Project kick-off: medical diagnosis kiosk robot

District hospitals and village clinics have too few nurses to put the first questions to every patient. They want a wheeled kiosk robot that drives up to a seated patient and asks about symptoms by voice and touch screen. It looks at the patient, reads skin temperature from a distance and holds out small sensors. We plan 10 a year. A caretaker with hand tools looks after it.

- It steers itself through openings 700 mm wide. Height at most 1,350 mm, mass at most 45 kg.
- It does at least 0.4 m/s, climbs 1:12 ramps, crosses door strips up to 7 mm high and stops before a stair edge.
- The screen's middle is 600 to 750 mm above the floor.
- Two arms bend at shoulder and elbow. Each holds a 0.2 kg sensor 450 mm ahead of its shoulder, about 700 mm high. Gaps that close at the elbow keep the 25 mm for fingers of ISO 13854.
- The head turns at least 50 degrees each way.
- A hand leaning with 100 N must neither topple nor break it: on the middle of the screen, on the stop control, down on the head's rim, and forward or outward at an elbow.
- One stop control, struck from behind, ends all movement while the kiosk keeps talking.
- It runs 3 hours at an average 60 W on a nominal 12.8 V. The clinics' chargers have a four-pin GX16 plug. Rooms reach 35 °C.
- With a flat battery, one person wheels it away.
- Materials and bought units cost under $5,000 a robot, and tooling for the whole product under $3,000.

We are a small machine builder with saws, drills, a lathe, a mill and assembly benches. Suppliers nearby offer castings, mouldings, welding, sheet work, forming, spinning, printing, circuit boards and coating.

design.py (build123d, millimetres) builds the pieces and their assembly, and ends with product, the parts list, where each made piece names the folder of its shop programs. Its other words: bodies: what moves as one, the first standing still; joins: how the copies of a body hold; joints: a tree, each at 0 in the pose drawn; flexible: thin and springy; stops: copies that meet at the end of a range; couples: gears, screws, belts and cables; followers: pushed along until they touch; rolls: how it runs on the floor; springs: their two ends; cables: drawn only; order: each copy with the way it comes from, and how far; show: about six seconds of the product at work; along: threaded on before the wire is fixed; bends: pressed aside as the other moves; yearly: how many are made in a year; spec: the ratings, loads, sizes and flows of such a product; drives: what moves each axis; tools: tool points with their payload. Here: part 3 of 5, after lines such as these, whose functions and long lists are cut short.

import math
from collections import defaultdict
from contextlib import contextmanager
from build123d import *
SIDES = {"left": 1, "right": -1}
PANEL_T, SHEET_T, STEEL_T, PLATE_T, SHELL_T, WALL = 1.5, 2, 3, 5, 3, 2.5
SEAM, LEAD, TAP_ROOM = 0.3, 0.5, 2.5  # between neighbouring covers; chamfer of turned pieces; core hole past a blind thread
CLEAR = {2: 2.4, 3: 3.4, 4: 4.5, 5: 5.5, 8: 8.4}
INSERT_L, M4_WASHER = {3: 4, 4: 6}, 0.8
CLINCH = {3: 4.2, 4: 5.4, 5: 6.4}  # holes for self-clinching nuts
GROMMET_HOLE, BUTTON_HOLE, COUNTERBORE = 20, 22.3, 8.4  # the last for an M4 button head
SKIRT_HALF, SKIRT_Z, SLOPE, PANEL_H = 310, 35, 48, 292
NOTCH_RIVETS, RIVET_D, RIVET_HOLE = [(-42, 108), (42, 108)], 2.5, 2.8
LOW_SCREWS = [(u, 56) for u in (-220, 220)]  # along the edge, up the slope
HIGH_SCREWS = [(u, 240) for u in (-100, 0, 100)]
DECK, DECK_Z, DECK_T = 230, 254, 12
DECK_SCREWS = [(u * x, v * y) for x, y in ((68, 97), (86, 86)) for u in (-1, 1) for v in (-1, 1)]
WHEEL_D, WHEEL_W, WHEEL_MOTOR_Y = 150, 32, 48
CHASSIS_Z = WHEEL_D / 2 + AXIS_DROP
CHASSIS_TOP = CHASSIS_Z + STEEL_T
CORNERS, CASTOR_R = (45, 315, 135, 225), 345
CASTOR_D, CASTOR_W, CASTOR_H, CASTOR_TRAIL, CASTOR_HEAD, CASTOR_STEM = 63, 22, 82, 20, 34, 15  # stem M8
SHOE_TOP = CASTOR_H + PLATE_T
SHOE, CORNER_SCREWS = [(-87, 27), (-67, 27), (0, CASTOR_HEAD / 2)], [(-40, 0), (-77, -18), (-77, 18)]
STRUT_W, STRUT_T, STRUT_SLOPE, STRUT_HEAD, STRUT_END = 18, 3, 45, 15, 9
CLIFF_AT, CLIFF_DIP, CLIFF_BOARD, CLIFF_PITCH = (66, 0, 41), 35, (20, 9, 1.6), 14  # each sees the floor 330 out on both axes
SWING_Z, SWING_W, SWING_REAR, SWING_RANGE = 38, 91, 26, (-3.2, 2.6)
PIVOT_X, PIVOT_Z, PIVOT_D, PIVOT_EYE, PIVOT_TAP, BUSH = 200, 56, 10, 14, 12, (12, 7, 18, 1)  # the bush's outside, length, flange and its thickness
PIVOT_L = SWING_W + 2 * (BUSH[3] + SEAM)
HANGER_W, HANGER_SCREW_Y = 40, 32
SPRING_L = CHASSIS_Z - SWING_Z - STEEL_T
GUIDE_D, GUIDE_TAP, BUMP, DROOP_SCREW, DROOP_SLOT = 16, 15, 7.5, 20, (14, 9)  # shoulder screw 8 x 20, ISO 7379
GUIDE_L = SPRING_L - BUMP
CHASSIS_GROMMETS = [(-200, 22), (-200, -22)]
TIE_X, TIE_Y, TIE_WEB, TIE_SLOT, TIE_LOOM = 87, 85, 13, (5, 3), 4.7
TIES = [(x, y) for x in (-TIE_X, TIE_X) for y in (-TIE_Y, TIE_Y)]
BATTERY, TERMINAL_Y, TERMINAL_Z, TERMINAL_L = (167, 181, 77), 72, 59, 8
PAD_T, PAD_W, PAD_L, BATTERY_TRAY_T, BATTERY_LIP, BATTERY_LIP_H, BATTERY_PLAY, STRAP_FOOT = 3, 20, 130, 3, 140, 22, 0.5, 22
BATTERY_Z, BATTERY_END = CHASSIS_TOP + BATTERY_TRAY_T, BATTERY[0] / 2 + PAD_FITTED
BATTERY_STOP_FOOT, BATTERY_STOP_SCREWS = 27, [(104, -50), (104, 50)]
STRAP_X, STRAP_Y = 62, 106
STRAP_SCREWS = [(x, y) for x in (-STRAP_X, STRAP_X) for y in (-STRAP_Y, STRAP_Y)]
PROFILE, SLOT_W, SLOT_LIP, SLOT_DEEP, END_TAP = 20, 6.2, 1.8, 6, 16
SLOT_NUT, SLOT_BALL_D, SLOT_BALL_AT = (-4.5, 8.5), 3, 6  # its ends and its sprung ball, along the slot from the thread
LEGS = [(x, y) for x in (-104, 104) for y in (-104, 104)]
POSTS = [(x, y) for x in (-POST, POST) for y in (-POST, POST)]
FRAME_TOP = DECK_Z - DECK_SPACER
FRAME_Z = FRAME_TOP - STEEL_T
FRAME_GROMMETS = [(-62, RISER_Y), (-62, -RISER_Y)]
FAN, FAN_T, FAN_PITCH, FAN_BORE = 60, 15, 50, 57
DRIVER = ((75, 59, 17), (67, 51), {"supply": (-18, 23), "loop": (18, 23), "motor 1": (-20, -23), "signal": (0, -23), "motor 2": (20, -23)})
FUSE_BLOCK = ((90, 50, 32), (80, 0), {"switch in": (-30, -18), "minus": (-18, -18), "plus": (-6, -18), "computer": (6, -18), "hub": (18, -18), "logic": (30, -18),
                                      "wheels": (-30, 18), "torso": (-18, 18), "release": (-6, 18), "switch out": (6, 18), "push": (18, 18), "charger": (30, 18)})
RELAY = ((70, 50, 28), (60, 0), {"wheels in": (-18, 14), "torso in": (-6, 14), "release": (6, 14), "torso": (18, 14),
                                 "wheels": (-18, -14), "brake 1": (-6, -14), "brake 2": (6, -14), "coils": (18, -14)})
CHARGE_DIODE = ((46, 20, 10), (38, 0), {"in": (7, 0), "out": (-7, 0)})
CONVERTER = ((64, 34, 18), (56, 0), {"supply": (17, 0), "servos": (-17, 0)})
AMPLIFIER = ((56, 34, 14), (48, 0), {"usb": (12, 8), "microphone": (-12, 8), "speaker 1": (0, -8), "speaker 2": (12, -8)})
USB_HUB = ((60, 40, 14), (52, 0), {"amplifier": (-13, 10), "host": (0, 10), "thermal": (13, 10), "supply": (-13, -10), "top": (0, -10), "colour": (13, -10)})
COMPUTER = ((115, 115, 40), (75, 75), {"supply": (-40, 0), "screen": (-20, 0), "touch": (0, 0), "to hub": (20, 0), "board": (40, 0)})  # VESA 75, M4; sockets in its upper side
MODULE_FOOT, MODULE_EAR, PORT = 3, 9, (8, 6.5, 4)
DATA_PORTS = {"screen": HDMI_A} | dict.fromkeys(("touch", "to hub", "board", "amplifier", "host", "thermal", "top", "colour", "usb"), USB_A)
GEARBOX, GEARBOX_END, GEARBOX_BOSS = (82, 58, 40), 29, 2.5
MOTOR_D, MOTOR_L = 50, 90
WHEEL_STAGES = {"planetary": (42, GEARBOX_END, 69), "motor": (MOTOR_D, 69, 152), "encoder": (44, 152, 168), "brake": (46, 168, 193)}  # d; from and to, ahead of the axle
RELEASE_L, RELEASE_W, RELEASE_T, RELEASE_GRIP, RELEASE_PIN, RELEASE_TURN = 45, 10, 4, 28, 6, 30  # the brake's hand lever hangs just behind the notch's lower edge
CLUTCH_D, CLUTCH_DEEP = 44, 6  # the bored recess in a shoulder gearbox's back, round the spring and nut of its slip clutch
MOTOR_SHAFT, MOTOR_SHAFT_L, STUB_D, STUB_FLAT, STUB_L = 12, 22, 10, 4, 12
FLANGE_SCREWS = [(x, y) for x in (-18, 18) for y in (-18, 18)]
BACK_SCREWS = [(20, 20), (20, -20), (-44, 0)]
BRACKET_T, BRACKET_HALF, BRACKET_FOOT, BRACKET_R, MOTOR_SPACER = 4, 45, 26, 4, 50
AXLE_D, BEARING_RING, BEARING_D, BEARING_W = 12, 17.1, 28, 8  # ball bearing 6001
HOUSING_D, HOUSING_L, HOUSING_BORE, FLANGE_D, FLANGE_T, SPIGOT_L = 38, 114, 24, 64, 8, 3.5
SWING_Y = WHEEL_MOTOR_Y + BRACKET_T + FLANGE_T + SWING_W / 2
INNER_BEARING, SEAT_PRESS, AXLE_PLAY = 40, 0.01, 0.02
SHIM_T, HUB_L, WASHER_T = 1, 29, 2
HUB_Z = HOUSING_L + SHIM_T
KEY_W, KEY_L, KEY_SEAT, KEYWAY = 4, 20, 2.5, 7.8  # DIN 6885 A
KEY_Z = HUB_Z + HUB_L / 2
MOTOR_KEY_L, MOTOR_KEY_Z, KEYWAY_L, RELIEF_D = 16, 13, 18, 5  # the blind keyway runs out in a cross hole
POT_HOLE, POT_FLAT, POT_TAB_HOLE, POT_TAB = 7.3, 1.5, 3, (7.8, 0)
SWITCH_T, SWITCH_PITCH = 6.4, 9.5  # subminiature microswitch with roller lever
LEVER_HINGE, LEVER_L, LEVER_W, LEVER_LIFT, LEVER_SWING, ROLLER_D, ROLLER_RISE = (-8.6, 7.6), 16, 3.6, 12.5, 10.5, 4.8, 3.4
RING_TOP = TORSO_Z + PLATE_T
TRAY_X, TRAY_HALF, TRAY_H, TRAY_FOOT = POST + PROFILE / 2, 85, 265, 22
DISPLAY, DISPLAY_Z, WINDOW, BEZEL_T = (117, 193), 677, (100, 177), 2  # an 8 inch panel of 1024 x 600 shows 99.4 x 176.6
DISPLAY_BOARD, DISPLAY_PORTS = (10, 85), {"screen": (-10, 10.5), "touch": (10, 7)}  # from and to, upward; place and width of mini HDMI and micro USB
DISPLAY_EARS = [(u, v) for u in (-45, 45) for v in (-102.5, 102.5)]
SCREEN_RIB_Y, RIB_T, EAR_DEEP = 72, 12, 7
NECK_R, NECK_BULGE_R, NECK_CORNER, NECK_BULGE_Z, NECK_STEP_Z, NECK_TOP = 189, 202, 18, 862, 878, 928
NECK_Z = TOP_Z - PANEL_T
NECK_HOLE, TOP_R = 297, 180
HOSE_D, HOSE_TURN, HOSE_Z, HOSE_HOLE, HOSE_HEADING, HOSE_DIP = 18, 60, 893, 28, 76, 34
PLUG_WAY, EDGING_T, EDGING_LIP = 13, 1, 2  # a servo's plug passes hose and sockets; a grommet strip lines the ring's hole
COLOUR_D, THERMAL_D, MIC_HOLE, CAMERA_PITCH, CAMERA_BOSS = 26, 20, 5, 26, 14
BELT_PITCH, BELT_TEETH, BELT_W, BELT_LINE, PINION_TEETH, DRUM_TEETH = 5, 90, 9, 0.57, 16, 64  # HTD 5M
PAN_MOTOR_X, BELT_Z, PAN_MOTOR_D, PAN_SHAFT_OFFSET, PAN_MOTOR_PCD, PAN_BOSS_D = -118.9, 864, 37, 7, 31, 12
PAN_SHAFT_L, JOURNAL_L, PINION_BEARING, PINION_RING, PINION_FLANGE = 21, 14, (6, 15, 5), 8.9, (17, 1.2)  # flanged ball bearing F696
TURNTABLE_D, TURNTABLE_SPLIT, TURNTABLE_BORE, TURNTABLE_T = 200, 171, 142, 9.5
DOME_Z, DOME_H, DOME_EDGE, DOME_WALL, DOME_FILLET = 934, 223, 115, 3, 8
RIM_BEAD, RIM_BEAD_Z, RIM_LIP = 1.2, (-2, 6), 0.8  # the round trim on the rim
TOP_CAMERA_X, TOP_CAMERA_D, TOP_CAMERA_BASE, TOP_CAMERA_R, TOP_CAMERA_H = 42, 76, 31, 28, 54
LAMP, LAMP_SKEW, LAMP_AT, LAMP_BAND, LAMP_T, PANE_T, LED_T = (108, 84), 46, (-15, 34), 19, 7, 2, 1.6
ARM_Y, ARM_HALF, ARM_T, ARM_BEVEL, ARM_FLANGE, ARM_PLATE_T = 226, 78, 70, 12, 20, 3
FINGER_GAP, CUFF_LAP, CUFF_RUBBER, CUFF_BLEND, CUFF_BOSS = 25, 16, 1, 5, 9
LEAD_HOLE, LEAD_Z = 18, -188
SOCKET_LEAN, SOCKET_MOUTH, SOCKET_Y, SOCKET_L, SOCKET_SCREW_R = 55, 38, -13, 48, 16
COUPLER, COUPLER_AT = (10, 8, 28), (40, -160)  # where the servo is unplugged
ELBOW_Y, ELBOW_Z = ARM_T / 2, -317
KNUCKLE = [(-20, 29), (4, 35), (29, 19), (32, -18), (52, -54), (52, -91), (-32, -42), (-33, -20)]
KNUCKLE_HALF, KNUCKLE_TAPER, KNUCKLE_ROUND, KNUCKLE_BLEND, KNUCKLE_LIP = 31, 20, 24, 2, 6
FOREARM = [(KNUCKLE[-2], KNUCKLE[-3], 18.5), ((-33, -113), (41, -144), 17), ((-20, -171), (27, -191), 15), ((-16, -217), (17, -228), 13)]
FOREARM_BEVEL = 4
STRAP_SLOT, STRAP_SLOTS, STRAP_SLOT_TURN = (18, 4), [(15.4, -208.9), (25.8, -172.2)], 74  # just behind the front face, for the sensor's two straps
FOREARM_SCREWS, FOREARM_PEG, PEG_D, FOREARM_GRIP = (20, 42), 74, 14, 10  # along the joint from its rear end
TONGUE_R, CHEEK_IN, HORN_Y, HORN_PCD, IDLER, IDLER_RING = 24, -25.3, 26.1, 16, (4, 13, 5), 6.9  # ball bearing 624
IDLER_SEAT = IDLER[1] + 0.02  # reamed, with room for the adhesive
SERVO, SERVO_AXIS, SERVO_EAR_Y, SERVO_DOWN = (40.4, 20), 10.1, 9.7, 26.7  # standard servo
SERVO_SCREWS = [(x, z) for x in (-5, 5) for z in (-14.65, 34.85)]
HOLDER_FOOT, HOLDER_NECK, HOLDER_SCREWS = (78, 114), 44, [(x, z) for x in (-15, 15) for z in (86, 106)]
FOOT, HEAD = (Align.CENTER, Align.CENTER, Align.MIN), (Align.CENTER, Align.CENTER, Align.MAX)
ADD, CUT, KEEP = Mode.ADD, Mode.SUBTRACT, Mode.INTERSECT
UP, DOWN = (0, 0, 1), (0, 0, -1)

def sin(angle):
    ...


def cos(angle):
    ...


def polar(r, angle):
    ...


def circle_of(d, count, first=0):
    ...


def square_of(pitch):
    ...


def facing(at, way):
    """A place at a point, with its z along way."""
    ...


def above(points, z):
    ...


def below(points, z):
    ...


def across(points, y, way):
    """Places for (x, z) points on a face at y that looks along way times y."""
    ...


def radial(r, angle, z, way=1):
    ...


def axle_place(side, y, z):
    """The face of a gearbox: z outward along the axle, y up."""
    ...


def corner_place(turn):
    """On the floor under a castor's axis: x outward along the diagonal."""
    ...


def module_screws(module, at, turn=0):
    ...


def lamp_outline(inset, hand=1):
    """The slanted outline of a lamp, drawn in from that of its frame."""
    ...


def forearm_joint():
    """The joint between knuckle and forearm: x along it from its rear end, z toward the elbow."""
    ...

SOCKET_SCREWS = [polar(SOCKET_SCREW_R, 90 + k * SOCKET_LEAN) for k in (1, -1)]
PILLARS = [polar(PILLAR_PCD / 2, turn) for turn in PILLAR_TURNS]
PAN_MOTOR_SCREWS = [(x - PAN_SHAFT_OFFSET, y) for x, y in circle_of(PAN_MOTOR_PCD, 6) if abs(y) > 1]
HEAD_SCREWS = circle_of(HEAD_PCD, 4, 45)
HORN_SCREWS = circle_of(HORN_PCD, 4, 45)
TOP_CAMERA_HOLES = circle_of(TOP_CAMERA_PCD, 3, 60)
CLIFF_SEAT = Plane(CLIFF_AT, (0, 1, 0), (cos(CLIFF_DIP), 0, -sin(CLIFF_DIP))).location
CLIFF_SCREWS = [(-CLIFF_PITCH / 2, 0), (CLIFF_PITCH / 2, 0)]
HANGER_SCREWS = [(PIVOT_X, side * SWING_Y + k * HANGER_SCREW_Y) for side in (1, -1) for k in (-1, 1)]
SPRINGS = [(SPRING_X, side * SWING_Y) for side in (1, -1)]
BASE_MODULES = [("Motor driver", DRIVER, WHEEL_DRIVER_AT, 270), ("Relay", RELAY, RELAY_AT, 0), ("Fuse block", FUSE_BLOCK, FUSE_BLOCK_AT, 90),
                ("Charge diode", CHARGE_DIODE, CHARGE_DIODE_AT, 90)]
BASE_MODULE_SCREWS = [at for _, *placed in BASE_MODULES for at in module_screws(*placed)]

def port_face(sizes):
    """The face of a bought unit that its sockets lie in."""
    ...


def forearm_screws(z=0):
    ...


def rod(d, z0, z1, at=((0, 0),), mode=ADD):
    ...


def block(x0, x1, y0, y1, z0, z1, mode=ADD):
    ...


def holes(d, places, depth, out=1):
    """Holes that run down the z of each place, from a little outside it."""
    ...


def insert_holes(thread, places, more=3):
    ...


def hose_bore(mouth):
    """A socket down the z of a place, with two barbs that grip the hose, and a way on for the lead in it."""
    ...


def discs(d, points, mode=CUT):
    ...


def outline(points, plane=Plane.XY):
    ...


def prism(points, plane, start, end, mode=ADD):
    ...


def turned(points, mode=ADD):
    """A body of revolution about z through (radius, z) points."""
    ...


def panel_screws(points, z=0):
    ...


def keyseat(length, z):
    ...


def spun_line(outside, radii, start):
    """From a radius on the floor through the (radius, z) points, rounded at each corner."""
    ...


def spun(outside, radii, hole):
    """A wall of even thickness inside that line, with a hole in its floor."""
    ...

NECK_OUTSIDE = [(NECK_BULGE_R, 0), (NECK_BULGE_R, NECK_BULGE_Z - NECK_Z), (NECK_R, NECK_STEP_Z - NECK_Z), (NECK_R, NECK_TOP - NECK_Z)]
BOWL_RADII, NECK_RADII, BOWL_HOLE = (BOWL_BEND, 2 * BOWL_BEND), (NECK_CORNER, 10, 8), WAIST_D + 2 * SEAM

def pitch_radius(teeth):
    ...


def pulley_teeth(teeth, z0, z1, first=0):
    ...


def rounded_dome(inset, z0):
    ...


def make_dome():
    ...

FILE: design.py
def make_hose_socket():
    """The origin is on the axis of the lead's hole."""
    with BuildPart() as socket:
        with BuildSketch(Plane.XY.offset(SOCKET_MOUTH)) as top:
            Polygon((-21, 0), (-21, -11), (-10, 2 * SOCKET_Y), (10, 2 * SOCKET_Y), (21, -11), (21, 0), align=None)
            fillet(top.vertices().filter_by_position(Axis.Y, 2 * SOCKET_Y, -1), 4)
        extrude(amount=SOCKET_L, dir=DOWN)
        add(hose_bore(Pos(0, SOCKET_Y, SOCKET_MOUTH)), mode=CUT)
        with Locations(*across([(0, 0)], 0, 1)):  # bush through the arm plate
            Cylinder(LEAD_HOLE / 2 - 0.2, ARM_PLATE_T + 1.5, align=FOOT)
        holes(PLUG_WAY + 0.5, across([(0, 0)], ARM_PLATE_T + 1.5, 1), ARM_PLATE_T + 6 - SOCKET_Y)
        insert_holes(3, across(SOCKET_SCREWS, 0, 1))
    return socket.part


def make_servo_holder():
    """The tongue that the knuckle turns on; its foot is screwed to the arm plate."""
    back, floor = CHEEK_IN + 1.3, SERVO_EAR_Y - SERVO_DOWN
    with BuildPart() as holder:
        with BuildSketch(Plane.XZ.offset(-SERVO_EAR_Y)):
            Circle(TONGUE_R)
            Rectangle(2 * TONGUE_R, HOLDER_FOOT[1], align=(Align.CENTER, Align.MIN))
        extrude(amount=SERVO_EAR_Y - back)
        block(-TONGUE_R, TONGUE_R, ARM_PLATE_T - ELBOW_Y, back, *HOLDER_FOOT)
        with Locations(facing((0, back, 0), (0, -1, 0))):  # carries the idler bearing's inner ring
            Cylinder(3.4, 1, align=FOOT)
        block(-SERVO[1] / 2 - SEAM, TONGUE_R, floor - SEAM, SERVO_EAR_Y, -SERVO_AXIS - SEAM, SERVO[0] - SERVO_AXIS + SEAM, CUT)  # the servo slides in from the side
        block(-4, TONGUE_R, floor - SEAM, floor + 9, -TONGUE_R, 0, CUT)  # and its lead and boot with it
        block(14, TONGUE_R, floor - SEAM, floor + 9, 0, HOLDER_FOOT[1], CUT)  # way up for the lead
        prism([(SERVO_EAR_Y, HOLDER_NECK), (SERVO_EAR_Y, HOLDER_FOOT[1]), (floor - 3, HOLDER_FOOT[1])], Plane.YZ, -TONGUE_R, TONGUE_R, CUT)
        insert_holes(3, across(SERVO_SCREWS, SERVO_EAR_Y, 1))
        insert_holes(4, across([(0, 0)], back - 1, -1) + across(HOLDER_SCREWS, ARM_PLATE_T - ELBOW_Y, -1))
    return holder.part


def knuckle(hand):
    """A yoke: the outer cheek takes the servo's horn, the inner one the idler bearing.
    Between them a lip follows the holder's round end, and a pocket leaves a finger's gap before the holder when the forearm is raised."""
    wide, slim, room, pocket = KNUCKLE_HALF, FOREARM[0][2] + 0.5, TONGUE_R + 2, TONGUE_R + FINGER_GAP
    joint = Plane(forearm_joint())
    with BuildPart() as yoke:
        with BuildSketch(Plane.XZ) as side:
            Polygon(*KNUCKLE, align=None)
            fillet([v for v in side.vertices() if (round(v.X), round(v.Y)) not in FOREARM[0]], KNUCKLE_ROUND)
        extrude(amount=wide, both=True)
        fillet([e for e in yoke.edges() if abs(e.center().Y) > 1 and joint.to_local_coords(e.center()).Z > 1], KNUCKLE_BLEND)
        for k in (1, -1):  # it narrows to the forearm
            prism([(k * slim, 0), (k * wide, 0), (k * wide, KNUCKLE_TAPER)], Plane(joint.location * Plane.YZ.location), -80, 160, CUT)
        with BuildSketch(Plane.XZ.offset(-HORN_Y)):
            Circle(room)
            Polygon((-80, 0), (KNUCKLE_LIP, 0), (KNUCKLE_LIP, -pocket), (80, -pocket), (80, 60), (-80, 60), align=None)
        extrude(amount=HORN_Y - CHEEK_IN, mode=CUT)
        holes(IDLER_SEAT, across([(0, 0)], -wide, -1), wide + CHEEK_IN)
        holes(CLEAR[3], across(HORN_SCREWS, wide, 1), wide - HORN_Y)
        with Locations(forearm_joint() * Pos(FOREARM_PEG, 0)):
            Cone(PEG_D / 2 - 0.7, (PEG_D - SEAM) / 2, 6, align=HEAD)
        holes(CLEAR[4], forearm_screws(FOREARM_GRIP), FOREARM_GRIP)
        holes(COUNTERBORE, forearm_screws(FOREARM_GRIP + 45), 45)
        if hand < 0:
            mirror(about=Plane.XZ, mode=Mode.REPLACE)
    return yoke.part


def make_left_knuckle():
    return knuckle(1)


def make_right_knuckle():
    return knuckle(-1)

def make_forearm():
    def section(rear, front, half, wall=0, shift=0):
        along = Vector(front[0] - rear[0], 0, front[1] - rear[1])
        plane = Plane((rear[0], 0, rear[1]), along, (-along.Z, 0, along.X)).offset(shift)
        a, b, w, c = 1.2 * wall, along.length - 1.2 * wall, half - wall, FOREARM_BEVEL - 0.6 * wall
        return outline([(a + c, -w), (b - c, -w), (b, c - w), (b, w - c), (b - c, w), (a + c, w), (a, w - c), (a, c - w)], plane)

    with BuildPart() as room:
        loft([section(*row, WALL, WALL * (row is FOREARM[-1])) for row in FOREARM], ruled=True)
        split(bisect_by=Plane(forearm_joint()).offset(-FOREARM_GRIP), keep=Keep.BOTTOM)
    with BuildPart() as forearm:
        loft([section(*row) for row in FOREARM], ruled=True)
        add(room.part, mode=CUT)
        with BuildSketch(Plane.XZ):  # the straps pass through both side walls
            with Locations(*STRAP_SLOTS):
                SlotOverall(*STRAP_SLOT, rotation=STRAP_SLOT_TURN)
        extrude(amount=KNUCKLE_HALF, both=True, mode=CUT)
        insert_holes(4, forearm_screws(), 5)
        holes(PEG_D, [forearm_joint() * Pos(FOREARM_PEG, 0)], FOREARM_GRIP + 1)
    return forearm.part



def gearbox(length):
    """The output stage of a right-angle gear motor, with its boss and its flange's threads."""
    _, width, height = GEARBOX
    with BuildPart() as case:
        block(GEARBOX_END - length, GEARBOX_END, -width / 2, width / 2, -height, 0)
        fillet(case.edges().filter_by(Axis.Z), 6)
        rod(BEARING_D - 0.05, 0, GEARBOX_BOSS)
        rod(MOTOR_SHAFT + 0.2, 4 - height, GEARBOX_BOSS, mode=CUT)
        holes(5, above(FLANGE_SCREWS, 0), 12)
    return case.part


def gearbox_shaft(stub):
    clutch = CLUTCH_DEEP - GEARBOX[2] - SEAM
    with BuildPart() as shaft:
        rod(MOTOR_SHAFT - 0.03, 5 - GEARBOX[2], MOTOR_SHAFT_L)
        chamfer(shaft.edges().group_by(Axis.Z)[-1], 0.5)
        keyseat(MOTOR_KEY_L, MOTOR_KEY_Z)
        if stub:  # it runs right through, so the sensors follow the arm when the clutch slips
            rod(STUB_D, -GEARBOX[2] - STUB_L, 0)
            block(STUB_FLAT, STUB_D, -STUB_D, STUB_D, -GEARBOX[2] - STUB_L, -GEARBOX[2] - 1, CUT)
            rod(30, clutch - 1.5, clutch)  # disc spring
            rod(22, clutch - 5.5, clutch - 1.5)  # setting nut
    return shaft.part


def make_wheel_motor():
    """A bevel head, two planetary stages, the motor, its encoder and its brake; with the brake lifted, the wheel turns them all."""
    with BuildPart() as motor:
        add(gearbox(2 * GEARBOX_END))
        with Locations(facing((0, 0, -GEARBOX[2] / 2), (-1, 0, 0))):
            for d, start, end in WHEEL_STAGES.values():
                rod(d, start, end)
            rod(RELEASE_PIN + 0.1, end - RELEASE_PIN, end, mode=CUT)
    return motor.part


def make_brake_lever():
    """The origin is on the brake's end face, and x points down."""
    with BuildPart() as lever:
        rod(RELEASE_W, SEAM, RELEASE_GRIP, [(RELEASE_L, 0)])
        fillet(lever.edges().group_by(Axis.Z)[-1], 3)
        block(0, RELEASE_L, -RELEASE_W / 2, RELEASE_W / 2, SEAM, RELEASE_T)
        rod(2 * RELEASE_W, SEAM, RELEASE_T)
        rod(RELEASE_PIN, SEAM - RELEASE_PIN, SEAM)
    return lever.part


def make_shoulder_motor():
    """A worm gearbox, with the recess of its slip clutch."""
    length, _, height = GEARBOX
    with BuildPart() as motor:
        add(gearbox(length))
        with Locations(facing((GEARBOX_END - length, 0, -height / 2), (-1, 0, 0))):
            rod(MOTOR_D, 0, MOTOR_L)
            rod(16, MOTOR_L, MOTOR_L + 4)
        rod(CLUTCH_D, -height, CLUTCH_DEEP - height, mode=CUT)
        holes(4, below(BACK_SCREWS, -height), 9)
    return motor.part


def make_wheel_motor_shaft():
    return gearbox_shaft(False)


def make_shoulder_motor_shaft():
    return gearbox_shaft(True)


def make_wheel_centre():
    rim, z0, z1 = WHEEL_D / 2 - 12, 2, 2 + WHEEL_W
    with BuildPart() as centre:
        turned([(AXLE_D / 2, 0), (15, 0), (15, 14), (rim - 4, 14), (rim - 4, z0), (rim, z0), (rim, z1), (rim - 4, z1), (rim - 4, 20), (15, 20), (15, HUB_L), (AXLE_D / 2, HUB_L)])
        block(0, KEYWAY, -KEY_W / 2, KEY_W / 2, 0, HUB_L, CUT)
        rod(22, 14, 20, circle_of(74, 6), CUT)
    return centre.part


def make_tyre():
    with BuildPart() as tyre:
        rod(WHEEL_D, 2, 2 + WHEEL_W)
        fillet(tyre.edges().filter_by(GeomType.CIRCLE), 6)
        rod(WHEEL_D - 24, 0, 2 + WHEEL_W, mode=CUT)
    return tyre.part


CASTOR_AXLE = facing((-CASTOR_TRAIL, 0, CASTOR_D / 2 - CASTOR_H), (0, 1, 0))


def make_castor_plate():
    """The upper race, with the stem above and the king pin below."""
    with BuildPart() as plate:
        rod(CASTOR_HEAD, -4, 0)
        chamfer(plate.edges().group_by(Axis.Z)[-1], 1.5)
        rod(8, 0, CASTOR_STEM)
        rod(10, -12.2, -4)
        rod(16, -14, -12.2)
    return plate.part


def make_castor_fork():
    (x, _, z), inside = CASTOR_AXLE.position, CASTOR_W / 2 + 2
    with BuildPart() as fork:
        prism([(14, -10), (-16, -10), (x - 8, z), (x - 4, z - 7), (x + 5, z - 7), (14, -16)], Plane.XZ, -inside - 2, inside + 2)
        block(-CASTOR_D, CASTOR_D, -inside, inside, -CASTOR_H, -12, CUT)
        rod(CASTOR_HEAD, -10, -4.2)
        rod(10.2, -12, -4, mode=CUT)
        with Locations(CASTOR_AXLE):
            Cylinder(3, 2 * inside + 8)
    return fork.part


def make_castor_wheel():
    with BuildPart() as wheel:
        with Locations(CASTOR_AXLE):
            Cylinder(CASTOR_D / 2, CASTOR_W)
        fillet(wheel.edges().filter_by(GeomType.CIRCLE), 4)
        with Locations(CASTOR_AXLE):
            Cylinder(8, CASTOR_W + 3.6)
            Cylinder(3.1, CASTOR_W + 4, mode=CUT)
    return wheel.part


def make_battery():
    length, width, height = BATTERY
    with BuildPart() as battery:
        Box(length, width, height, align=FOOT)
        fillet(battery.edges(), 3)
        with Locations(*[facing((length / 2, y, TERMINAL_Z), (1, 0, 0)) for y in (-TERMINAL_Y, TERMINAL_Y)]):  # terminals
            Cylinder(6, TERMINAL_L, align=FOOT)
    return battery.part


def ports(sizes):
    """A unit's sockets: USB-A, HDMI, or a mouth that is keyed by a filled corner."""
    x, y, face = PORT[0] / 2, PORT[1] / 2, Plane(port_face(sizes))
    with BuildSketch(face) as mouths:
        for name, at in sizes[2].items():
            with Locations(at):
                if name in DATA_PORTS:
                    Rectangle(*DATA_PORTS[name])
                else:
                    Polygon((-x, -y), (x, -y), (x, y - 1.5), (x - 1.5, y), (-x, y), align=None)
    extrude(mouths.sketch, amount=PORT[2], dir=-face.z_dir, mode=CUT)


def module(sizes):
    """An electronic unit on a base plate with its screw holes."""
    length, width, height = sizes[0]
    with BuildPart() as unit:
        with BuildSketch():
            RectangleRounded(length, width, 3)
            discs(CLEAR[3], module_screws(sizes, (0, 0)))
        extrude(amount=MODULE_FOOT)
        block(MODULE_EAR - length / 2, length / 2 - MODULE_EAR, -width / 2, width / 2, MODULE_FOOT, height)
        chamfer(unit.faces().sort_by(Axis.Z)[-1].edges(), 1.5)
        ports(sizes)
    return unit.part


def make_motor_driver():
    with BuildPart() as driver:
        add(module(DRIVER))
        with Locations((0, 0, DRIVER[0][2])):  # between the fins of the heat sink
            with GridLocations(6, 0, 8, 1):
                Box(3.5, 32, 7, align=HEAD, mode=CUT)
    return driver.part


def make_fuse_block():
    with BuildPart() as fuses:
        add(module(FUSE_BLOCK))
        with Locations((0, 0, FUSE_BLOCK[0][2])):  # the fuses' pockets
            with GridLocations(8, 0, 8, 1):
                Box(5, 20, 4, align=HEAD, mode=CUT)
    return fuses.part


def make_relay():
    return module(RELAY)


def make_charge_diode():
    return module(CHARGE_DIODE)


def make_servo_converter():
    return module(CONVERTER)


def make_amplifier():
    return module(AMPLIFIER)


def make_usb_hub():
    return module(USB_HUB)


def make_computer():
    with BuildPart() as computer:
        Box(*COMPUTER[0], align=FOOT)
        fillet(computer.edges().filter_by(Axis.Z), 10)
        holes(4, below(module_screws(COMPUTER, (0, 0)), 0), 8)
        ports(COMPUTER)
        with Locations(*[(x, 0, COMPUTER[0][2] / 2) for x in (-COMPUTER[0][0] / 2, COMPUTER[0][0] / 2)]):  # vents
            with GridLocations(0, 7, 1, 11):
                Box(6, 3, 22, mode=CUT)
    return computer.part


def make_cliff_sensor():
    """Its board lies on z = 0, and it looks up."""
    top = CLIFF_BOARD[2] + 2
    with BuildPart() as sensor:
        Box(*CLIFF_BOARD, align=FOOT)
        block(-3.5, 3.5, -2, 2, 0, top)
        rod(2, top - 0.5, top, [(-1.6, 0), (1.6, 0)], CUT)
        rod(CLEAR[2], 0, top, CLIFF_SCREWS, CUT)
    return sensor.part


def make_fan():
    with BuildPart() as fan:
        with BuildSketch():
            RectangleRounded(FAN, FAN, 4)
            Circle(FAN_BORE / 2, mode=CUT)
            discs(4.3, square_of(FAN_PITCH))
            Circle(14.5)
        extrude(amount=FAN_T)
        with PolarLocations(21, 7):  # blades
            with Locations(Pos(0, 0, FAN_T / 2) * Rot(40, 0, 0)):
                Box(16, 14, 1)
    return fan.part


def panel_nut(thread, over, height):
    with BuildPart() as nut:
        with BuildSketch():
            RegularPolygon(over / 2, 6, major_radius=False)
            Circle(thread / 2, mode=CUT)
        extrude(amount=height)
    return nut.part


def make_main_switch():
    with BuildPart() as switch:
        rod(22, -30, 0)
        rod(29, 0, 9)
        block(-4, 4, -13, 13, 9, 30)
        fillet(switch.faces().sort_by(Axis.Z)[-1].edges(), 3)
    return switch.part


def make_stop_button():
    with BuildPart() as button:
        rod(22, -13, 20)
        rod(29.5, 0, 11)
    return button.part


def make_stop_contacts():
    with BuildPart() as contacts:
        block(-14.75, 14.75, -14.75, 14.75, -19, -13)
        block(-19, 19, -5, 5, -47, -19)
    return contacts.part


def make_stop_head():
    with BuildPart() as head:
        rod(40, 20, 39)
        fillet(head.edges().group_by(Axis.Z)[-1], 8)
    return head.part


def make_switch_nut():
    return panel_nut(22, 26, 6)


def make_charge_socket():
    with BuildPart() as socket:
        rod(16, -7.5, 11.5)
        rod(19, -2.5, 0)
        rod(13.2, 2, 11.5, mode=CUT)
        rod(1.5, -12, 9, circle_of(7.6, 4, 45))
    return socket.part


def make_charge_nut():
    return panel_nut(16, 18, 2)


def make_limit_switch():
    with BuildPart() as switch:
        block(-9.9, 9.9, -2.9, 7.3, 0, SWITCH_T)
        rod(1.3, (SWITCH_T - LEVER_W) / 2 - 0.1, (SWITCH_T + LEVER_W) / 2 + 0.1, [LEVER_HINGE], CUT)
        for x in (-8, 0.8, 8):  # terminals
            block(x - 0.25, x + 0.25, -9.3, -2.9, 1.6, 4.8)
        rod(2.35, 0, SWITCH_T, [(-SWITCH_PITCH / 2, 0), (SWITCH_PITCH / 2, 0)], CUT)
    return switch.part


def make_limit_switch_lever():
    with BuildPart() as lever:
        with Locations(Pos(*LEVER_HINGE, SWITCH_T / 2) * Rot(0, 0, LEVER_LIFT)):
            Cylinder(0.6, LEVER_W)
            block(0, LEVER_L, -0.15, 0.15, -LEVER_W / 2, LEVER_W / 2)
            block(LEVER_L - 1, LEVER_L + 1, -0.15, ROLLER_RISE + 0.75, -LEVER_W / 2, LEVER_W / 2)  # ears
            rod(ROLLER_D, 0.3 - LEVER_W / 2, LEVER_W / 2 - 0.3, [(LEVER_L, ROLLER_RISE)])
    return lever.part


def make_potentiometer():
    with BuildPart() as pot:
        rod(16.5, -8.5, 0)
        rod(7, 0, 7)
        block(-7, 7, -17.5, 0, -3, -1.5)  # lugs
        rod(2.6, -1.5, 1.5, [POT_TAB])  # keeps it from turning
        rod(6.1, -4, 7, mode=CUT)
    return pot.part


def make_potentiometer_shaft():
    with BuildPart() as shaft:
        rod(6, -4, 20)
        block(POT_FLAT, 3, -3, 3, 10, 20, CUT)
    return shaft.part


def make_potentiometer_nut():
    return panel_nut(7, 10, 2.5)


def make_display():
    """The glass lies on z = 0 and looks up."""
    with BuildPart() as display:
        Box(*DISPLAY, 9, align=HEAD)
        for x, y in DISPLAY_EARS:
            block(x - 5, x + 5, math.copysign(DISPLAY[1] / 2, y), y + math.copysign(4.5, y), -9, -EAR_DEEP)
        holes(CLEAR[3], above(DISPLAY_EARS, -EAR_DEEP), 2)
        block(-30, 30, *DISPLAY_BOARD, -20, -9)  # its driver board, with the sockets in its lower edge
        for x, width in DISPLAY_PORTS.values():
            block(x - width / 2, x + width / 2, DISPLAY_BOARD[0], DISPLAY_BOARD[0] + PORT[2], -16, -13.5, CUT)
    return display.part


def make_loudspeaker():
    with BuildPart() as speaker:
        turned([(0, 5), (8, 5), (22, 1), (22, 0), (25, 0), (25, 2), (19.5, 8), (12.5, 8), (12.5, 16), (0, 16)])
    return speaker.part


def camera(lens):
    """The board's front lies on z = 0 and the lens looks up."""
    top = CAMERA_BOSS + SHELL_T + 1
    with BuildPart() as unit:
        Box(CAMERA_PITCH + 6, CAMERA_PITCH + 6, 1.6, align=HEAD)
        rod(lens, 0, top)
        rod(lens - 7, top - 2.5, top, mode=CUT)
        rod(lens / 3, top - 2.5, top - 1.5)
        holes(CLEAR[2], above(square_of(CAMERA_PITCH), 0), 1.6)
    return unit.part


def make_colour_camera():
    return camera(COLOUR_D)


def make_thermal_camera():
    return camera(THERMAL_D)


def make_microphone():
    with BuildPart() as microphone:
        rod(9.7, 0, 4.5)
        rod(0.5, -4, 0, [(-1.27, 0), (1.27, 0)])
    return microphone.part


def make_top_camera():
    with BuildPart() as unit:
        rod(TOP_CAMERA_D, 0, TOP_CAMERA_BASE)
        fillet(unit.edges().group_by(Axis.Z)[-1], 3)
        with Locations((0, 0, TOP_CAMERA_H - TOP_CAMERA_R)):
            Sphere(TOP_CAMERA_R, arc_size1=0, align=FOOT)
        holes(16, [Pos(0, 0, TOP_CAMERA_H - TOP_CAMERA_R) * Rot(0, 58, 0) * Pos(0, 0, TOP_CAMERA_R)], 3)  # lens
        holes(3, below(TOP_CAMERA_HOLES, 0), 7)
    return unit.part


def make_lamp_board():
    with BuildPart() as board:
        prism(lamp_outline(LAMP_BAND - 4), Plane.XY, -LED_T / 2, LED_T / 2)
    return board.part


def make_pan_motor():
    with BuildPart() as motor:
        rod(PAN_MOTOR_D, -26.5, 0, [(-PAN_SHAFT_OFFSET, 0)])
        rod(34.5, -70.3, -26.5, [(-PAN_SHAFT_OFFSET, 0)])
        rod(PAN_BOSS_D, 0, 6)
        rod(6.1, -6, 6, mode=CUT)
        holes(3, above(PAN_MOTOR_SCREWS, 0), 3.5)
    return motor.part


def make_pan_motor_shaft():
    with BuildPart() as shaft:
        rod(5.98, -6, PAN_SHAFT_L)
        block(2.5, 3, -3, 3, 9, PAN_SHAFT_L, CUT)
    return shaft.part


def make_pinion():
    """The origin is the middle of its teeth."""
    with BuildPart() as pinion:
        pulley_teeth(PINION_TEETH, -5.5, 5.5)
        rod(28, 5.5, 6.5)
        rod(28, -6.5, -5.5)
        rod(16, -14.5, -6.5)
        rod(6.02, -14.5, 6.5, mode=CUT)
        holes(3, [radial(8, 0, -10)], 6)
    return pinion.part


def make_pinion_journal():
    with BuildPart() as pin:
        rod(PINION_BEARING[0], 0, JOURNAL_L)
        chamfer(pin.edges().filter_by(GeomType.CIRCLE), 0.6)
    return pin.part


def make_pinion_bearing_outer():
    with BuildPart() as race:
        add(outer_race(PINION_RING, *PINION_BEARING[1:]))
        add(ring(PINION_BEARING[1] - 1, *PINION_FLANGE))
    return race.part


def make_belt():
    """Drawn round the drum at the origin and the pinion behind it."""
    big, small = pitch_radius(DRUM_TEETH), pitch_radius(PINION_TEETH)
    lean = math.degrees(math.asin((big - small) / -PAN_MOTOR_X))
    wrap, run = math.radians(90 + lean) * big, -PAN_MOTOR_X * cos(lean)

    def point(s, out):  # s along the pitch line from the drum's front, out beyond that line
        if s < wrap:
            return polar(big + out, math.degrees(s / big))
        if s < wrap + run:
            return tuple(a + b for a, b in zip(polar(big + out, 90 + lean), polar(s - wrap, 180 + lean)))
        x, y = polar(small + out, 90 + lean + math.degrees((s - wrap - run) / small))
        return PAN_MOTOR_X + x, y

    def loop(out):
        (x0, y0), (x1, y1) = point(wrap, out), point(wrap + run, out)
        with BuildSketch() as inside:
            discs(2 * (big + out), [(0, 0)], ADD)
            discs(2 * (small + out), [(PAN_MOTOR_X, 0)], ADD)
            Polygon((x0, -y0), (x0, y0), (x1, y1), (x1, -y1), align=None)
        return inside.sketch

    half = [point(k * BELT_PITCH, -BELT_LINE - 0.6) for k in range(BELT_TEETH // 2 + 1)]
    with BuildPart() as belt:
        with BuildSketch():
            add(loop(1.2))
            add(loop(-BELT_LINE), mode=CUT)
            discs(2.9, half + [(x, -y) for x, y in half[1:-1]], ADD)
        extrude(amount=BELT_W / 2, both=True)
    return belt.part


def make_turntable_outer():
    with BuildPart() as ring:
        rod(TURNTABLE_D, 0, TURNTABLE_T)
        rod(TURNTABLE_SPLIT, 0, TURNTABLE_T, mode=CUT)
        rod(CLEAR[5], 0, TURNTABLE_T, PILLARS, CUT)
        turned([(TURNTABLE_SPLIT / 2, 3), (TURNTABLE_SPLIT / 2 + 2, 5), (TURNTABLE_SPLIT / 2, 7)], CUT)  # race
    return ring.part


def make_turntable_inner():
    r = TURNTABLE_SPLIT / 2 - 0.1
    with BuildPart() as ring:
        turned([(TURNTABLE_BORE / 2, 0.5), (r, 0.5), (r, 3.1), (r + 1.9, 5), (r, 6.9), (r, TURNTABLE_T + 0.5), (TURNTABLE_BORE / 2, TURNTABLE_T + 0.5)])
        rod(5, 0, TURNTABLE_T + 1, HEAD_SCREWS, CUT)
    return ring.part


def make_servo():
    """In the elbow's frame: the output points along y, and the long end of the case is up."""
    length, width = SERVO
    with BuildPart() as case:
        block(-width / 2, width / 2, SERVO_EAR_Y - SERVO_DOWN, SERVO_EAR_Y + 10, -SERVO_AXIS, length - SERVO_AXIS)
        block(-width / 2, width / 2, SERVO_EAR_Y, SERVO_EAR_Y + 2.5, -SERVO_AXIS - 7.05, length - SERVO_AXIS + 7.05)
        with Locations(*across([(0, 0)], SERVO_EAR_Y + 10, 1)):
            Cylinder(6.5, 1.6, align=FOOT)
        holes(6.1, across([(0, 0)], SERVO_EAR_Y + 11.6, 1), 4)
        holes(4.4, across(SERVO_SCREWS, SERVO_EAR_Y + 2.5, 1), 2.5)
    return case.part


def make_servo_horn():
    with BuildPart() as horn:
        with Locations(*across([(0, 0)], HORN_Y, 1)):
            Cylinder(11, 3.5, align=HEAD)
            Cylinder(2.95, 8.7, align=HEAD)
        holes(3, across(HORN_SCREWS, HORN_Y, 1), 3.5)
    return horn.part


def make_coupler():
    with BuildPart() as coupler:
        Box(*COUPLER, align=(Align.CENTER, Align.MIN, Align.CENTER))
        block(-2, 2, COUPLER[1], COUPLER[1] + 1.5, -6, 6)  # latch
    return coupler.part


def make_dome_trim():
    low, high = RIM_BEAD_Z
    with BuildPart() as trim:
        add(rounded_dome(-RIM_BEAD, low - 2))
        block(-SKIRT_HALF, SKIRT_HALF, -SKIRT_HALF, SKIRT_HALF, low, high, KEEP)
        fillet(trim.faces().sort_by(Axis.Z)[0].edges(), 2 * RIM_BEAD)
        fillet(trim.faces().sort_by(Axis.Z)[-1].edges(), RIM_LIP)
        add(rounded_dome(DOME_WALL + RIM_LIP, low - 2), mode=CUT)
        add(make_dome(), mode=CUT)
    return trim.part


def make_hose_edging():
    """Drawn as it sits in a hole at the front of the neck ring."""
    line, hole = spun_line(NECK_OUTSIDE, NECK_RADII, NECK_HOLE / 2), radial(NECK_R, 0, HOSE_Z - NECK_Z)
    with BuildPart() as edge:
        add(spun(NECK_OUTSIDE, NECK_RADII, NECK_HOLE))
        holes(HOSE_HOLE, [hole], 10, 10)
    with BuildPart() as edging:
        revolve(Face(line.offset_2d(PANEL_T + EDGING_T, side=Side.RIGHT)), Axis.Z)
        revolve(Face(line.offset_2d(EDGING_T, side=Side.LEFT)), Axis.Z)
        with Locations(hole):
            Cylinder(HOSE_HOLE / 2 + EDGING_LIP, 20, mode=KEEP)
            Cylinder(HOSE_HOLE / 2 - EDGING_T, 20, mode=CUT)
        add(edge.part, mode=CUT)
    return edging.part


# ---- standard parts

def ring(bore, outside, height, z=0):
    with BuildPart() as part:
        rod(outside, z, z + height)
        rod(bore, z, z + height, mode=CUT)
    return part.part


def hex_socket(over, z, depth):
    with BuildSketch(Plane.XY.offset(z)) as socket:
        RegularPolygon(over / 2, 6, major_radius=False)
    extrude(socket.sketch, amount=-depth, mode=CUT)


def cap_screw(d, length):
    with BuildPart() as screw:
        rod({2: 3.8, 5: 8.5, 6: 10}[d], 0, d)
        rod(d, -length, 0)
        hex_socket({2: 1.5, 5: 4, 6: 5}[d], d, d / 2)
    return screw.part


def button_screw(d, length):
    with BuildPart() as screw:
        with BuildSketch(Plane.XZ):
            with BuildLine():
                Polyline((0.38 * d, 0.55 * d), (0, 0.55 * d), (0, -length), (d / 2, -length), (d / 2, 0), (0.95 * d, 0), (0.95 * d, 0.08 * d))
                RadiusArc((0.38 * d, 0.55 * d), (0.95 * d, 0.08 * d), 1.1 * d)
            make_face()
        revolve(axis=Axis.Z)
        hex_socket({3: 2, 4: 2.5, 5: 3}[d], 0.55 * d, 0.35 * d)
    return screw.part


def set_screw(d, length):
    with BuildPart() as screw:
        turned([(0, 0), (d / 2, 0), (d / 2, 0.1 * d - length), (0.4 * d, -length), (0, -length)])
        hex_socket(d / 2, 0, 2)
    return screw.part


def tapping_screw(length):
    with BuildPart() as screw:
        turned([(0, 1.8), (1.4, 1.8), (2.1, 1), (2.1, 0), (1.1, 0), (1.1, 1.8 - length), (0.3, -length), (0, -length)])
    return screw.part


def make_shoulder_screw():
    """The end of its shoulder lies on z = 0."""
    with BuildPart() as screw:
        rod(13, DROOP_SCREW, DROOP_SCREW + 5.5)
        rod(7.98, 0, DROOP_SCREW)
        rod(4.6, -2.6, 0)
        rod(6, -11, -2.6)
        hex_socket(4, DROOP_SCREW + 5.5, 3.3)
    return screw.part


def make_pivot_bush():
    outside, length, rim, t = BUSH
    with BuildPart() as bush:
        rod(outside, t - length, 0)
        chamfer(bush.edges().group_by(Axis.Z)[0], LEAD)
        rod(rim, 0, t)
        rod(PIVOT_D + 0.06, t - length, t, mode=CUT)
    return bush.part


def make_rivet():
    """Drawn set in two panels."""
    with BuildPart() as rivet:
        with BuildSketch(Plane.XZ):
            with BuildLine():
                Polyline((0, 0.6 * RIVET_D), (0, -PANEL_T), (RIVET_D / 2, -PANEL_T), (RIVET_D / 2, 0), (0.875 * RIVET_D, 0))
                RadiusArc((0, 0.6 * RIVET_D), (0.875 * RIVET_D, 0), 0.95 * RIVET_D)
            make_face()
        revolve(axis=Axis.Z)
        mirror(about=Plane.XY.offset(-PANEL_T))
    return rivet.part


def heat_insert(d):
    return ring(d, d + 1, INSERT_L[d], -INSERT_L[d])


def outer_race(inner, outside, width):
    """The outer ring of a ball bearing, with its balls and its seals, which lie a little below its faces."""
    r, a, b = outside / 2, inner / 2 + 0.1, outside / 2 - (outside - inner) / 5
    with BuildPart() as race:
        turned([(a, 0.3), (b, 0.3), (b, 0), (r - 0.3, 0), (r, 0.3), (r, width - 0.3), (r - 0.3, width), (b, width), (b, width - 0.3), (a, width - 0.3)])
    return race.part


def inner_race(bore, outside, width):
    r = bore / 2
    with BuildPart() as race:
        turned([(r, 0.3), (r + 0.3, 0), (outside / 2, 0), (outside / 2, width), (r + 0.3, width), (r, width - 0.3)])
    return race.part


def parallel_key(length):
    with BuildPart() as key:
        with BuildSketch():
            SlotOverall(length, KEY_W)
        extrude(amount=KEY_W)
    return key.part


def make_slot_nut():
    """Its shoulders lie on z = 0, under the slot's lips; its sprung ball presses on the slot's floor, and keeps it where it is set."""
    with BuildPart() as nut:
        prism([(3, 1.4), (3, 0), (5, 0), (5, -1.5), (3, -3.5), (-3, -3.5), (-5, -1.5), (-5, 0), (-3, 0), (-3, 1.4)], Plane.XZ, *SLOT_NUT)
        with Locations((0, -SLOT_BALL_AT, SLOT_LIP - SLOT_DEEP + SLOT_BALL_D / 2)):
            Sphere(SLOT_BALL_D / 2)
        rod(4, -4, 2, mode=CUT)
    return nut.part


def clinch_nut(d):
    """Its body stands on the sheet's far face, z = 0, and its shank lies in the hole."""
    body, height = {3: (6.3, 1.5), 4: (7.9, 2), 5: (8.7, 2)}[d]
    with BuildPart() as nut:
        turned([(d / 2, -0.9), (CLINCH[d] / 2, -0.9), (CLINCH[d] / 2, 0), (body / 2, 0), (body / 2, height), (d / 2, height)])
    return nut.part


def lock_nut(d):
    over, body, height = {5: (8, 4.7, 6.2), 8: (13, 6.8, 9.2)}[d]
    with BuildPart() as nut:
        add(panel_nut(d, over, body))
        turned([(d / 2, body), (0.47 * over, body), (0.4 * over, height), (d / 2, height)])  # holds the nylon ring
    return nut.part


def cable_tie(plate, loom):
    """Drawn closed round a web of a plate that lies on z = 0, and the cables under it."""
    half, strap = TIE_WEB / 2, 1.2
    with BuildPart() as tie:
        block(-1.8, 1.8, -half - strap, half + strap, -loom - strap, plate + strap)
        fillet(tie.edges().filter_by(Axis.X), strap)
        block(-1.8, 1.8, -half, half, -loom, plate, CUT)
        block(-3.1, 3.1, -3.2, 3.2, -loom - 4.6, -loom)  # head
    return tie.part


def grommet(panel):
    with BuildPart() as part:
        rod(25, 0, 2)
        rod(23, -panel - 2, -panel)
        fillet(part.edges().filter_by(GeomType.CIRCLE), 0.8)
        rod(GROMMET_HOLE, -panel, 0)
        rod(15, -panel - 2, 2, mode=CUT)
    return part.part


# ---- mounting: each copy gets its place, its body and its step in the order of assembly

PLACES, BODIES, JOINS, JOINTS, FOLLOWERS = defaultdict(list), defaultdict(list, base=[]), [], [], []
STEPS, FRAMES = [[]], [(Location(), "base")]
HERE = Location()
AHEAD, BEHIND, OUTWARD, INWARD = (1, 0, 0), (-1, 0, 0), (0, 1, 0), (0, -1, 0)


def point(place, at=(0, 0, 0)):
    return [round(v, 3) for v in (place * Pos(at)).position]


def heading(place, way):
    return [round(v, 4) for v in (place * Pos(way)).position - place.position]


@contextmanager
def within(place=HERE, body=None):
    """What is fitted inside lies in that frame and belongs to that body."""
    FRAMES.append((FRAMES[-1][0] * place, body or FRAMES[-1][1]))
    yield
    FRAMES.pop()


@contextmanager
def group(name, way=UP, travel=150):
    """What is fitted inside is built aside, and then comes in from that side."""
    STEPS.append([])
    yield
    steps = STEPS.pop()
    STEPS[-1].append({"group": name, "steps": steps})
    put(["@" + name], way, travel)


def copy_of(piece, place=HERE, body=None):
    PLACES[piece].append(FRAMES[-1][0] * place)
    name = f"{piece}-{len(PLACES[piece])}"
    BODIES[body or FRAMES[-1][1]].append(name)
    return name


def put(names, way=UP, travel=60):
    STEPS[-1].append({"put": names, "from": heading(FRAMES[-1][0], way), "travel": travel})


def put_along(names, *moves):
    """The moves lead from its place outward."""
    STEPS[-1].append({"put": names, "path": [heading(FRAMES[-1][0], move) for move in moves]})


def fit(piece, places=HERE, way=UP, travel=60, body=None, **joins):
    """Copies of a piece, each of which comes in along a way of its own frame; gives the last one's name."""
    batches = defaultdict(list)
    for place in places if isinstance(places, list) else [places]:
        name = copy_of(piece, place, body)
        batches[tuple(heading(place, way))].append(name)
        JOINS.extend([name, other, how] for how, other in joins.items())
    for direction, names in batches.items():
        put(names, direction, travel)
    return name


def screw(size, places):
    fit(f"Screw {size}", places, travel=int(size.partition("x")[2]) + 8)


def inserts(thread, places, host):
    fit(f"Insert M{thread}", places, travel=12, press=host)


def clinch(thread, places, sheet):
    fit(f"Clinch nut M{thread}", places, travel=6, press=sheet)


def panel_nuts(points):
    return [place * Rot(180, 0, 0) for place in panel_screws(points, -STEEL_T)]


def bearing(kind, place, way, bodies, travel=50):
    """Both rings of a ball bearing, the outer one first."""
    rings = [copy_of(f"{kind} bearing {which} ring", place, body) for which, body in zip(("outer", "inner"), bodies)]
    put(rings, heading(place, way), travel)
    return rings


def limit_switches(places, z, cam, sideways=False):
    for place in [Pos(0, 0, z) * place for place in places]:
        name = f"switch lever {len(FOLLOWERS) + 1}"
        parts = [copy_of("Limit switch", place), copy_of("Limit switch lever", place, name)]
        put(parts, heading(place, INWARD) if sideways else UP, 60)
        hinge(name, "base", place * Pos(*LEVER_HINGE, SWITCH_T / 2), DOWN, range=[0, LEVER_SWING])
        FOLLOWERS.append({"joint": name, "between": [parts[1], cam], "toward": -1})


def hinge(name, on, place, axis=UP, **more):
    JOINTS.append({"name": name, "type": "hinge", "on": on, "moves": name, "at": point(FRAMES[-1][0] * place), "axis": heading(FRAMES[-1][0] * place, axis), **more})


def key_place(z):
    return Plane((AXLE_D / 2 - KEY_SEAT, 0, z), UP, AHEAD).location


def mount_axle(body, motor, shaft):
    """Housing, bearings and axle; motor and shaft are the turns of gearbox and axle."""
    housing, bodies = fit("Axle housing", motor), (FRAMES[-1][1], body)
    inner = bearing("Axle", Pos(0, 0, INNER_BEARING), DOWN, bodies)
    fit("Bearing sleeve", Pos(0, 0, INNER_BEARING + BEARING_W), travel=90, body=body)
    outer = bearing("Axle", Pos(0, 0, HOUSING_L - BEARING_W), UP, bodies)
    fit("Axle", shaft, DOWN, 160, body)
    JOINS.extend([rings[0], housing, "press"] for rings in (inner, outer))  # a light drive fit: the shoulders and the axle's stack hold them


def mount_gearmotor(kind, body, motor, shaft, cheek=0, more=()):
    """Its screws clamp the housing's flange, and at a wheel the swing arm's cheek too."""
    with group(f"{body} motor", DOWN, 60):
        put([copy_of(f"{kind} motor", motor), copy_of(f"{kind} motor shaft", shaft, body), *more])
        fit("Motor key", shaft * key_place(MOTOR_KEY_Z), travel=15, body=body)
    if cheek:  # these come in over the swing arm's ends
        for place in above(FLANGE_SCREWS, BRACKET_T + FLANGE_T + cheek):
            put_along([copy_of("Cap screw M5x25", place)], (0, 0, 33), (5 * place.position.X, 60, 0))
    else:
        fit("Cap screw M5x20", above(FLANGE_SCREWS, BRACKET_T + FLANGE_T), travel=28)
    fit("Shim", Pos(0, 0, HOUSING_L), body=body)
    fit("Key", shaft * key_place(KEY_Z), travel=15, body=body)


def mount_axle_end():  # this screw, all set screws and those of the drive units and servo horns go in with thread locker
    fit("End washer", Pos(0, 0, HUB_Z + HUB_L), travel=15)
    screw("M5x12", Pos(0, 0, HUB_Z + HUB_L + WASHER_T))

def mount_swing_arm():
    ends = lambda half: [facing((PIVOT_X, side * half, PIVOT_Z), (0, side, 0)) for side in (1, -1)]
    fit("Pivot bush", ends(SWING_W / 2), travel=15, press=fit("Swing arm", Pos(0, 0, SWING_Z)))
    with within(body="base"):
        fit("Pivot bar", ends(-PIVOT_L / 2)[0], travel=110)
        with within(Pos(PIVOT_X, 0, CHASSIS_Z)), group(f"hanger {len(PLACES['Swing arm'])}", travel=80):
            clinch(5, below([(0, -HANGER_SCREW_Y), (0, HANGER_SCREW_Y)], -STEEL_T), fit("Pivot hanger", Rot(180, 0, 0)))
        screw("M5x12", ends(PIVOT_L / 2 + STEEL_T))


def mount_wheel(name, side):
    body, swing, axle, motor = f"{name} wheel", f"{name} swing arm", axle_place(side, WHEEL_MOTOR_Y, WHEEL_D / 2), Rot(0, 0, 90 - 90 * side)
    with within(body=swing), group(f"{name} wheel drive", DOWN):
        with within(axle):
            mount_axle(body, motor, motor)
            fit("Motor spacer", way=DOWN)
        with within(Pos(0, side * SWING_Y)), group(swing, (0, side, 0)):
            mount_swing_arm()
        release = Plane((WHEEL_STAGES["brake"][2], side * (WHEEL_MOTOR_Y - GEARBOX[2] / 2), WHEEL_D / 2), DOWN, AHEAD).location
        lever = copy_of("Brake lever", release, f"{name} brake lever")
        with within(axle):
            mount_gearmotor("Wheel", body, motor, motor, STEEL_T, [lever])
            with within(body=body):
                put([copy_of(piece, motor * Pos(0, 0, HUB_Z)) for piece in ("Wheel centre", "Tyre")])
                mount_axle_end()
    hinge(swing, "base", Pos(PIVOT_X, side * SWING_Y, PIVOT_Z), OUTWARD, range=SWING_RANGE)  # it drops where the floor does
    hinge(body, swing, axle * Pos(0, 0, HUB_Z), (0, 0, side))
    hinge(f"{name} brake lever", swing, release, (0, 0, side), range=[0, RELEASE_TURN], holds_by=[lever, f"Wheel motor-{len(PLACES['Wheel motor'])}"])  # it latches at both ends


def mount_corner(k, turn):
    castor = Pos(0, 0, CASTOR_H) * Rot(0, 0, -turn)
    parts = (("plate", "base"), ("fork", f"castor {k} swivel"), ("wheel", f"castor {k} wheel"))
    with within(corner_place(turn)):
        with group(f"corner {k}", DOWN):
            fit("Castor shoe", Pos(0, 0, CASTOR_H))
            put([copy_of(f"Castor {part}", castor, body) for part, body in parts], DOWN)
            fit("Castor nut", Pos(0, 0, SHOE_TOP), travel=16)
            fit("Corner block", travel=90)
            fit("Cliff sensor", CLIFF_SEAT, travel=20)
            fit("Tapping screw 2.2x6.5", [CLIFF_SEAT * place for place in above(CLIFF_SCREWS, CLIFF_BOARD[2])], travel=15)
        fit("Corner strut", Pos(0, 0, CHASSIS_TOP))
        fit("Cap screw M5x45", below(CORNER_SCREWS, CASTOR_H), travel=50)
        fit("Lock nut", above(CORNER_SCREWS[:1], CHASSIS_TOP + STRUT_T) + above(CORNER_SCREWS[1:], CHASSIS_TOP), travel=16)
        hinge(parts[1][1], "base", castor * Pos(0, 0, -8))
        hinge(parts[2][1], parts[1][1], castor * CASTOR_AXLE)


def pad_place(side):
    """On the tray's lip or on the stop, facing the battery."""
    return Plane((side * BATTERY_END, 0, BATTERY_Z + BATTERY_TRAY_T + BATTERY_LIP_H / 2), UP, (-side, 0, 0)).location


def mount_battery():
    """It goes in, and comes out, through the front panel's opening."""
    fit("Battery", Pos(0, 0, BATTERY_Z), AHEAD, 340)
    with group("battery stop", (cos(15), 0, sin(15)), 240):
        fit("Battery pad", pad_place(1), glue=fit("Battery stop", Pos(0, 0, CHASSIS_TOP)))
    screw("M5x8", above(BATTERY_STOP_SCREWS, BATTERY_Z))


def mount_base():
    chassis = fit("Chassis", Pos(0, 0, CHASSIS_Z))
    clinch(5, below(STRAP_SCREWS + BATTERY_STOP_SCREWS, CHASSIS_Z) + panel_nuts(LOW_SCREWS), chassis)
    fit("Leg", above(LEGS, CHASSIS_TOP))
    screw("M5x16", below(LEGS, CHASSIS_Z))
    for k, turn in enumerate(CORNERS, 1):
        mount_corner(k, turn)
    fit("Grommet", above(CHASSIS_GROMMETS, CHASSIS_TOP), travel=15, snap=chassis)
    fit("Spring guide", above(SPRINGS, CHASSIS_Z - GUIDE_L), DOWN)
    screw("M5x16", above(SPRINGS, CHASSIS_TOP))
    fit("Wheel spring", above(SPRINGS, CHASSIS_Z - SPRING_L), DOWN, 80)
    for name, side in SIDES.items():
        mount_wheel(name, side)
    screw("M5x10", above(HANGER_SCREWS, CHASSIS_TOP))
    fit("Shoulder screw", below(SPRINGS, CHASSIS_Z - GUIDE_L), travel=35)
    STEPS[-1].append({"put": [copy_of("Cable tie", place) for place in above(TIES, CHASSIS_Z)], "in_place": "tied"})
    fit("Battery pad", pad_place(-1), glue=fit("Battery tray", Pos(0, 0, CHASSIS_TOP), travel=140))
    fit("Battery strap", [Pos(x, 0, BATTERY_Z) * Rot(0, 0, 90) for x in (-STRAP_X, STRAP_X)], travel=140)
    screw("M5x10", above(STRAP_SCREWS, BATTERY_Z + PANEL_T))
    for piece, _, at, turn in BASE_MODULES:
        fit(piece, Pos(*at, CHASSIS_TOP) * Rot(0, 0, turn))
    screw("M3x6", above(BASE_MODULE_SCREWS, CHASSIS_TOP + MODULE_FOOT))
    with group("column"):
        frame = fit("Skirt frame", Pos(0, 0, FRAME_Z))
        clinch(5, panel_nuts(HIGH_SCREWS), frame)
        clinch(4, below(DECK_SCREWS + square_of(FAN_PITCH), FRAME_Z), frame)
        fit("Grommet", above(FRAME_GROMMETS, FRAME_TOP), travel=15, snap=frame)
        fit("Fan", Pos(0, 0, FRAME_TOP))
        screw("M4x20", above(square_of(FAN_PITCH), FRAME_TOP + FAN_T))
        fit("Post", above(POSTS, FRAME_TOP))
        screw("M5x16", below(POSTS, FRAME_Z))
    screw("M5x20", above(LEGS, FRAME_TOP))
    fit("Deck spacer", above(DECK_SCREWS, FRAME_TOP))
    fit("Deck", Pos(0, 0, DECK_Z), travel=620)
    screw("M4x35", above(DECK_SCREWS, DECK_Z + DECK_T))
    fit("Waist", Pos(0, 0, FRAME_TOP), travel=620)


def tray_place(side):
    return Plane((side * TRAY_X, 0, RING_TOP), (0, side, 0), (side, 0, 0)).location
